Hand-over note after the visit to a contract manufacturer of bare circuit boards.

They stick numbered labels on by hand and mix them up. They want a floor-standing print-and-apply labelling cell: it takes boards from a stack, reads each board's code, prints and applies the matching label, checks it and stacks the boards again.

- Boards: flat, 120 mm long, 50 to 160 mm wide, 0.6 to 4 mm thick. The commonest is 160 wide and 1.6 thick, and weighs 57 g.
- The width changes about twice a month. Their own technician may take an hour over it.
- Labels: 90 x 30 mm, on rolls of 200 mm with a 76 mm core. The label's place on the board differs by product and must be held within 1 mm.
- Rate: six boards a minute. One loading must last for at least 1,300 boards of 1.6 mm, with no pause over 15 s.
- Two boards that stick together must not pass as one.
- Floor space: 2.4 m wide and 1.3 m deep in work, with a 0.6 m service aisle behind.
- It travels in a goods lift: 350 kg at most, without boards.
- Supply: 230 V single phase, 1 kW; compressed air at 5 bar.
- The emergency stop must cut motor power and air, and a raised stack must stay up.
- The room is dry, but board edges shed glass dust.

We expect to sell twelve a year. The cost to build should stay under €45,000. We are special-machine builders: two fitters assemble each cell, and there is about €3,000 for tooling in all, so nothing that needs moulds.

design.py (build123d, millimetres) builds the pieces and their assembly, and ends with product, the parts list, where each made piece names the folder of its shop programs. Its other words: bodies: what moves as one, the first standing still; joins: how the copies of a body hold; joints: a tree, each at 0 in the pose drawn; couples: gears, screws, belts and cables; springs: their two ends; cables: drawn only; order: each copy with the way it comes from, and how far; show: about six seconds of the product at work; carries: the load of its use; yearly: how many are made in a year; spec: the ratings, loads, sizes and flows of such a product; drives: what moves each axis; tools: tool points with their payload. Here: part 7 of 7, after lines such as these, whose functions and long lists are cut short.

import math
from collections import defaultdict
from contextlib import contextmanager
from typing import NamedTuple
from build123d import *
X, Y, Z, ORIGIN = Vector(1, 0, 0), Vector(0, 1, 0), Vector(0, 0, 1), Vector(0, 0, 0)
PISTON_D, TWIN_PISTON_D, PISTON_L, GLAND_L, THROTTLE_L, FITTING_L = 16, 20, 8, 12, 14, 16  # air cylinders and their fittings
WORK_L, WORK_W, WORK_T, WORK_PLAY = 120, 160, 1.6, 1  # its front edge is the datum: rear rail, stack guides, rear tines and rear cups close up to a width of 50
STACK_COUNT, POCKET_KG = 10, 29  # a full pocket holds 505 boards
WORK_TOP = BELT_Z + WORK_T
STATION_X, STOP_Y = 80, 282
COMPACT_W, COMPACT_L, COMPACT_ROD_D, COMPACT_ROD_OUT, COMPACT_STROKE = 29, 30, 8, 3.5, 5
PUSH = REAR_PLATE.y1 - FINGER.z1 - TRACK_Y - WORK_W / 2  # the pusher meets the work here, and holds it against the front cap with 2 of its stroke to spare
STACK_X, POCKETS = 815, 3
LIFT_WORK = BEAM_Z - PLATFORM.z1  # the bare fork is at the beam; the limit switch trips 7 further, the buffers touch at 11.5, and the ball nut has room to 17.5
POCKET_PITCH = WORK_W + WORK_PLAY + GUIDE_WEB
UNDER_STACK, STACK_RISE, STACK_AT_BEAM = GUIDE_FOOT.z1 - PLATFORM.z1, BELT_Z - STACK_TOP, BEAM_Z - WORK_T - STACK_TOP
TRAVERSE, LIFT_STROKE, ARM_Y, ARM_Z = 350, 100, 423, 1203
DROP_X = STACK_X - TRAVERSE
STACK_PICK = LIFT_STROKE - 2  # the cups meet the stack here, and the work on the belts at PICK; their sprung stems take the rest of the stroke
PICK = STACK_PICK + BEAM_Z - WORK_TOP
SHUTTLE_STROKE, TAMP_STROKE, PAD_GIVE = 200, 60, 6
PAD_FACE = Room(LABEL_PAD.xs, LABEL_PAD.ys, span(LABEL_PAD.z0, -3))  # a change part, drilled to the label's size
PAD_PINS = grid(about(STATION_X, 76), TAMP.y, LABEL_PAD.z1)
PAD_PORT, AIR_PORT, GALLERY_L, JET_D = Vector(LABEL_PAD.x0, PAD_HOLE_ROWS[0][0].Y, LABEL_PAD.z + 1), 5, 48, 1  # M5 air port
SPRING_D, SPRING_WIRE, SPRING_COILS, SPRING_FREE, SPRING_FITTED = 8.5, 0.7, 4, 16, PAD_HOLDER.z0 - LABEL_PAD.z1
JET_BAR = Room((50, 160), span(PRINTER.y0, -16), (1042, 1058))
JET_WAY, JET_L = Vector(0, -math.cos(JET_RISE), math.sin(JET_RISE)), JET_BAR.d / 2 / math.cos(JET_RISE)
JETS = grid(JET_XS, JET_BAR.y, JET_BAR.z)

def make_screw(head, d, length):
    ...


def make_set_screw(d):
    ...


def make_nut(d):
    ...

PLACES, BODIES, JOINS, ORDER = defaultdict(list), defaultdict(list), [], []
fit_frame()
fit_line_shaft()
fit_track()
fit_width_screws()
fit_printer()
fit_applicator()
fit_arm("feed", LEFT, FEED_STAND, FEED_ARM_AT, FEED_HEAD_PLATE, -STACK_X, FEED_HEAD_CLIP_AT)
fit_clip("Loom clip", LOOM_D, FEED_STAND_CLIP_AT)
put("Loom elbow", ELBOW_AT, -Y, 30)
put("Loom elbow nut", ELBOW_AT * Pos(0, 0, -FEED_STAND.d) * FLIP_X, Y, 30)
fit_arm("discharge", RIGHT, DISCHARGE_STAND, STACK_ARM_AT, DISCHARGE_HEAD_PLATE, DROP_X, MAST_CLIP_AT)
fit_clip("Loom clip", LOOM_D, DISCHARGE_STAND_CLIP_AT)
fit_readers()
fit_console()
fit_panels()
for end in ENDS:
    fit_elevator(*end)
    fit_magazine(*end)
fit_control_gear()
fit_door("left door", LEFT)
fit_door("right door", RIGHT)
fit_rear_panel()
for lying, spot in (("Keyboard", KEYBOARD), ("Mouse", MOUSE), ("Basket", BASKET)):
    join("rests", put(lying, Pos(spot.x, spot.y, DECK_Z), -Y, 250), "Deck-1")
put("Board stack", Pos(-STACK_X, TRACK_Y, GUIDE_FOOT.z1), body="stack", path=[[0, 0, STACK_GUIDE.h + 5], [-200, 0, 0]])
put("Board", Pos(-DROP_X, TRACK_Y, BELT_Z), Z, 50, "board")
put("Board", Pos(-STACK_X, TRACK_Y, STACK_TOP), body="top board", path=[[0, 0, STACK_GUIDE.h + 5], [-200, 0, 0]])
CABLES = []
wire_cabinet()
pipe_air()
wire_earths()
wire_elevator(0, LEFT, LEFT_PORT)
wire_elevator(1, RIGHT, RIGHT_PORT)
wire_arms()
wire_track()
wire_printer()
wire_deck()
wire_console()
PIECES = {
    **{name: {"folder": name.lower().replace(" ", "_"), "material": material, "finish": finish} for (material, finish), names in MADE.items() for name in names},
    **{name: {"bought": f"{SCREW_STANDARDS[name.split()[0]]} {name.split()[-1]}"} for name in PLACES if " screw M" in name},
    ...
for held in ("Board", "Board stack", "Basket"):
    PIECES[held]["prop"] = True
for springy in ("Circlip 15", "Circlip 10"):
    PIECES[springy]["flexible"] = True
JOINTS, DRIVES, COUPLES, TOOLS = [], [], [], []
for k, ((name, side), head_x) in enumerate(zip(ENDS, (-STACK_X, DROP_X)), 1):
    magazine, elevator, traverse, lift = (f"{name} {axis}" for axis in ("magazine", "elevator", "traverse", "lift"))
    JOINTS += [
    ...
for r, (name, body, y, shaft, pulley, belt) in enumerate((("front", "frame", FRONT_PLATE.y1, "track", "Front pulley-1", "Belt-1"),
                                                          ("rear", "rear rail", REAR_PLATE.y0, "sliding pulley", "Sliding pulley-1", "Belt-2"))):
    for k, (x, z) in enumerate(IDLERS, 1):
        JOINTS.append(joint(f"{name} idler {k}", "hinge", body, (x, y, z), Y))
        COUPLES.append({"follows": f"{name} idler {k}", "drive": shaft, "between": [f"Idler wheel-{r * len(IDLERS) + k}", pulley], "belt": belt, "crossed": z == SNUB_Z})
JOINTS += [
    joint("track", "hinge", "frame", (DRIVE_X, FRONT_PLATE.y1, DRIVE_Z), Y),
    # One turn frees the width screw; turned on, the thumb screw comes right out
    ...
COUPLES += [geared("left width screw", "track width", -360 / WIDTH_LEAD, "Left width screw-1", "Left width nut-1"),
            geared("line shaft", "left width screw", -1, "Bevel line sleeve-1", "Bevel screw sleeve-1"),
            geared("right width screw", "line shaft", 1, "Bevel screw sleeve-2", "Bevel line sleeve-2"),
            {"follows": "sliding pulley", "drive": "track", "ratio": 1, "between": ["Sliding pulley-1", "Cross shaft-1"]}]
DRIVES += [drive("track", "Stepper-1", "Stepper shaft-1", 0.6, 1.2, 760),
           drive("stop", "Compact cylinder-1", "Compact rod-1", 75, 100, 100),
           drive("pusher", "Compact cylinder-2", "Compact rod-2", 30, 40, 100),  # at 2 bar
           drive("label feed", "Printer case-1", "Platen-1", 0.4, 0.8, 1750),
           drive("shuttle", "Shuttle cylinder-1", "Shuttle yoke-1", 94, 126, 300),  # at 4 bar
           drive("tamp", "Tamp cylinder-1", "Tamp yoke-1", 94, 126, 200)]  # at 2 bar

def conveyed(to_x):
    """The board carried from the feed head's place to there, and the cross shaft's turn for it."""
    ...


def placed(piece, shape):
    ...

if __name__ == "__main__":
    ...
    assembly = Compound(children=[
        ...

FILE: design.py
        *placed("Nut M5", make_nut(5)),  # Nut M5
        *placed("Nut M10", make_nut(10)),  # Nut M10
        *placed("Set screw M4x8", make_set_screw(4)),  # Set screw M4x8
        *placed("Sunk screw M3x8", make_screw("Sunk", 3, 8)),  # Sunk screw M3x8
        *placed("Sunk screw M4x12", make_screw("Sunk", 4, 12)),  # Sunk screw M4x12
        *placed("Sunk screw M4x16", make_screw("Sunk", 4, 16)),  # Sunk screw M4x16
        *placed("Sunk screw M4x25", make_screw("Sunk", 4, 25)),  # Sunk screw M4x25
        *placed("Sunk screw M5x25", make_screw("Sunk", 5, 25)),  # Sunk screw M5x25
        *placed("Sunk screw M8x20", make_screw("Sunk", 8, 20)),  # Sunk screw M8x20
    ])

product = {
    "name": "Print-and-apply labelling cell",
    "yearly": 12,
    "pieces": PIECES,
    "bodies": BODIES,
    "joins": JOINS,
    "joints": JOINTS,
    "couples": COUPLES,
    "drives": DRIVES,  # no guard surrounds them: magazines, elevators and heads can trap a hand, so the cell is loaded only while it is stopped
    "tools": TOOLS + [{"on": "Pad face-1", "at": [PAD_FACE.x, PAD_FACE.y, PAD_FACE.z0], "payload_kg": 0.01}],
    "springs": [{"copy": f"Pad spring-{k}", "from": ["pad", list(p)], "to": ["tamp", list(p + Z * SPRING_FITTED)]} for k, p in enumerate(PAD_PINS, 1)],
    # Rails and what hangs on them
    # 230 V, 10 A: inlet with fuse > lockable isolator > breaker > filter > 24 V supply, computer (0.2 A) and two contactors in series;
    #   6 mm mains leads, 3 x 1 mm2. All mains terminals are finger-safe (IP2X).
    # 230 V behind the contactors: printer (0.5 A), 48 V supply and two servo drives (2.8 A, 8.5 A peak) > elevator servos by 6 mm motor leads; encoders by 5 mm data leads.
    #   The drives trip at 0.6 N m, 680 N on the fork, which is twice a full pocket; fork and carriage bear the peak thrust too.
    # 48 V, 7.3 A: three stepper drivers (4.2 A a phase) > track and magazine steppers (2.8 A) by 6 mm motor leads; their pulses come from the controller.
    # 24 V, 6.5 A > driver board (fuse 3 A) and fuse row > controller (2 A), safety relay (2 A), and by the terminal row fan and screen (2 A),
    #   fixed sensors and buttons (1 A) and the switches on the moving looms (0.5 A).
    # Driver board: twelve valves (42 mA each) and the tower's lamps and buzzer (50 mA each) by 5 mm leads.
    # 24 V brake rail: a contact of the safety relay > driver board (fuse 1 A) > two brakes (0.3 A each) by 4 mm leads; each servo drive releases its own brake.
    # Controller inputs, by 4 mm leads to the terminal row: five light sensors, eight proximity switches, reed, pressure and three vacuum switches, the double-sheet
    #   amplifier, selector, start and stop buttons. Computer, by data leads: controller, printer and screen; it also powers two readers, camera, keyboard and mouse.
    # Emergency stop (two channels) and key reset > safety relay, whose contacts cut both contactors' coils, the brake rail and the air dump valve;
    #   it resets only through the contactors' mirror contacts, and the air comes back slowly.
    # Earth: inlet > earth bar on the gear panel > frame, deck, both doors and all four panels, each by its own lead. The console holds 24 V only.
    #   The printer's cord earths its case and the drawer that this is screwed to.
    # Air, 5 bar: service unit outside > union > manifold by 8 mm tube > eight cylinders, two ejectors, label pad and air jet by 4 mm tube; the exhaust is piped outside.
    "cables": CABLES,
    "order": ORDER,
    "show": [
        {"move": {"feed magazine": -POCKET_PITCH}, "seconds": 0.6},
        {"move": {"feed magazine": 0, "discharge magazine": -POCKET_PITCH}, "seconds": 0.6},
        {"move": {"feed elevator": UNDER_STACK, "stop": COMPACT_STROKE}, "seconds": 0.1},
        {"move": {"feed elevator": UNDER_STACK + STACK_AT_BEAM, "stack": STACK_AT_BEAM, "discharge elevator": LIFT_WORK - WORK_T, "label feed": 180, **conveyed(STATION_X)}, "seconds": 1.6},
        {"move": {"feed lift": STACK_PICK, "shuttle": SHUTTLE_STROKE, "pusher": PUSH}, "seconds": 0.7},
        {"move": {"feed lift": PICK, "feed elevator": UNDER_STACK + STACK_RISE, "stack": STACK_RISE}, "seconds": 0.2},
        {"move": {"feed traverse": TRAVERSE, "top board": TRAVERSE, "tamp": PAD_FACE.z0 - WORK_TOP}, "seconds": 0.9},
        {"move": {"feed lift": 0, "tamp": 0, "pusher": 0, "stop": 0}, "seconds": 0.5},
        {"move": {"feed traverse": 0, "shuttle": 0, "top board": TRAVERSE + DROP_X - STATION_X, **conveyed(DROP_X)}, "seconds": 1},
        {"move": {"discharge lift": PICK}, "seconds": 0.5},
        {"move": {"discharge traverse": TRAVERSE, "board": DROP_X + STACK_X}, "seconds": 0.9},
    ],
    "carries": [{"on": [f"Platform-{k}", f"Platform-{k + 1}"], "newtons": 10 * POCKET_KG} for k in (1, 3)],
    "spec": {
        "grams": 250000,
        "volts": 230, "watts": 1000,
        "flows": [{"of": "air", "bar": 5, "in": [JET_BAR.x0 - FITTING_L + 1, JET_BAR.y, JET_BAR.z], "out": list(JETS[-1] + JET_WAY * (JET_L - 1)), "bore": 0.8 * JET_D}],
    },
}
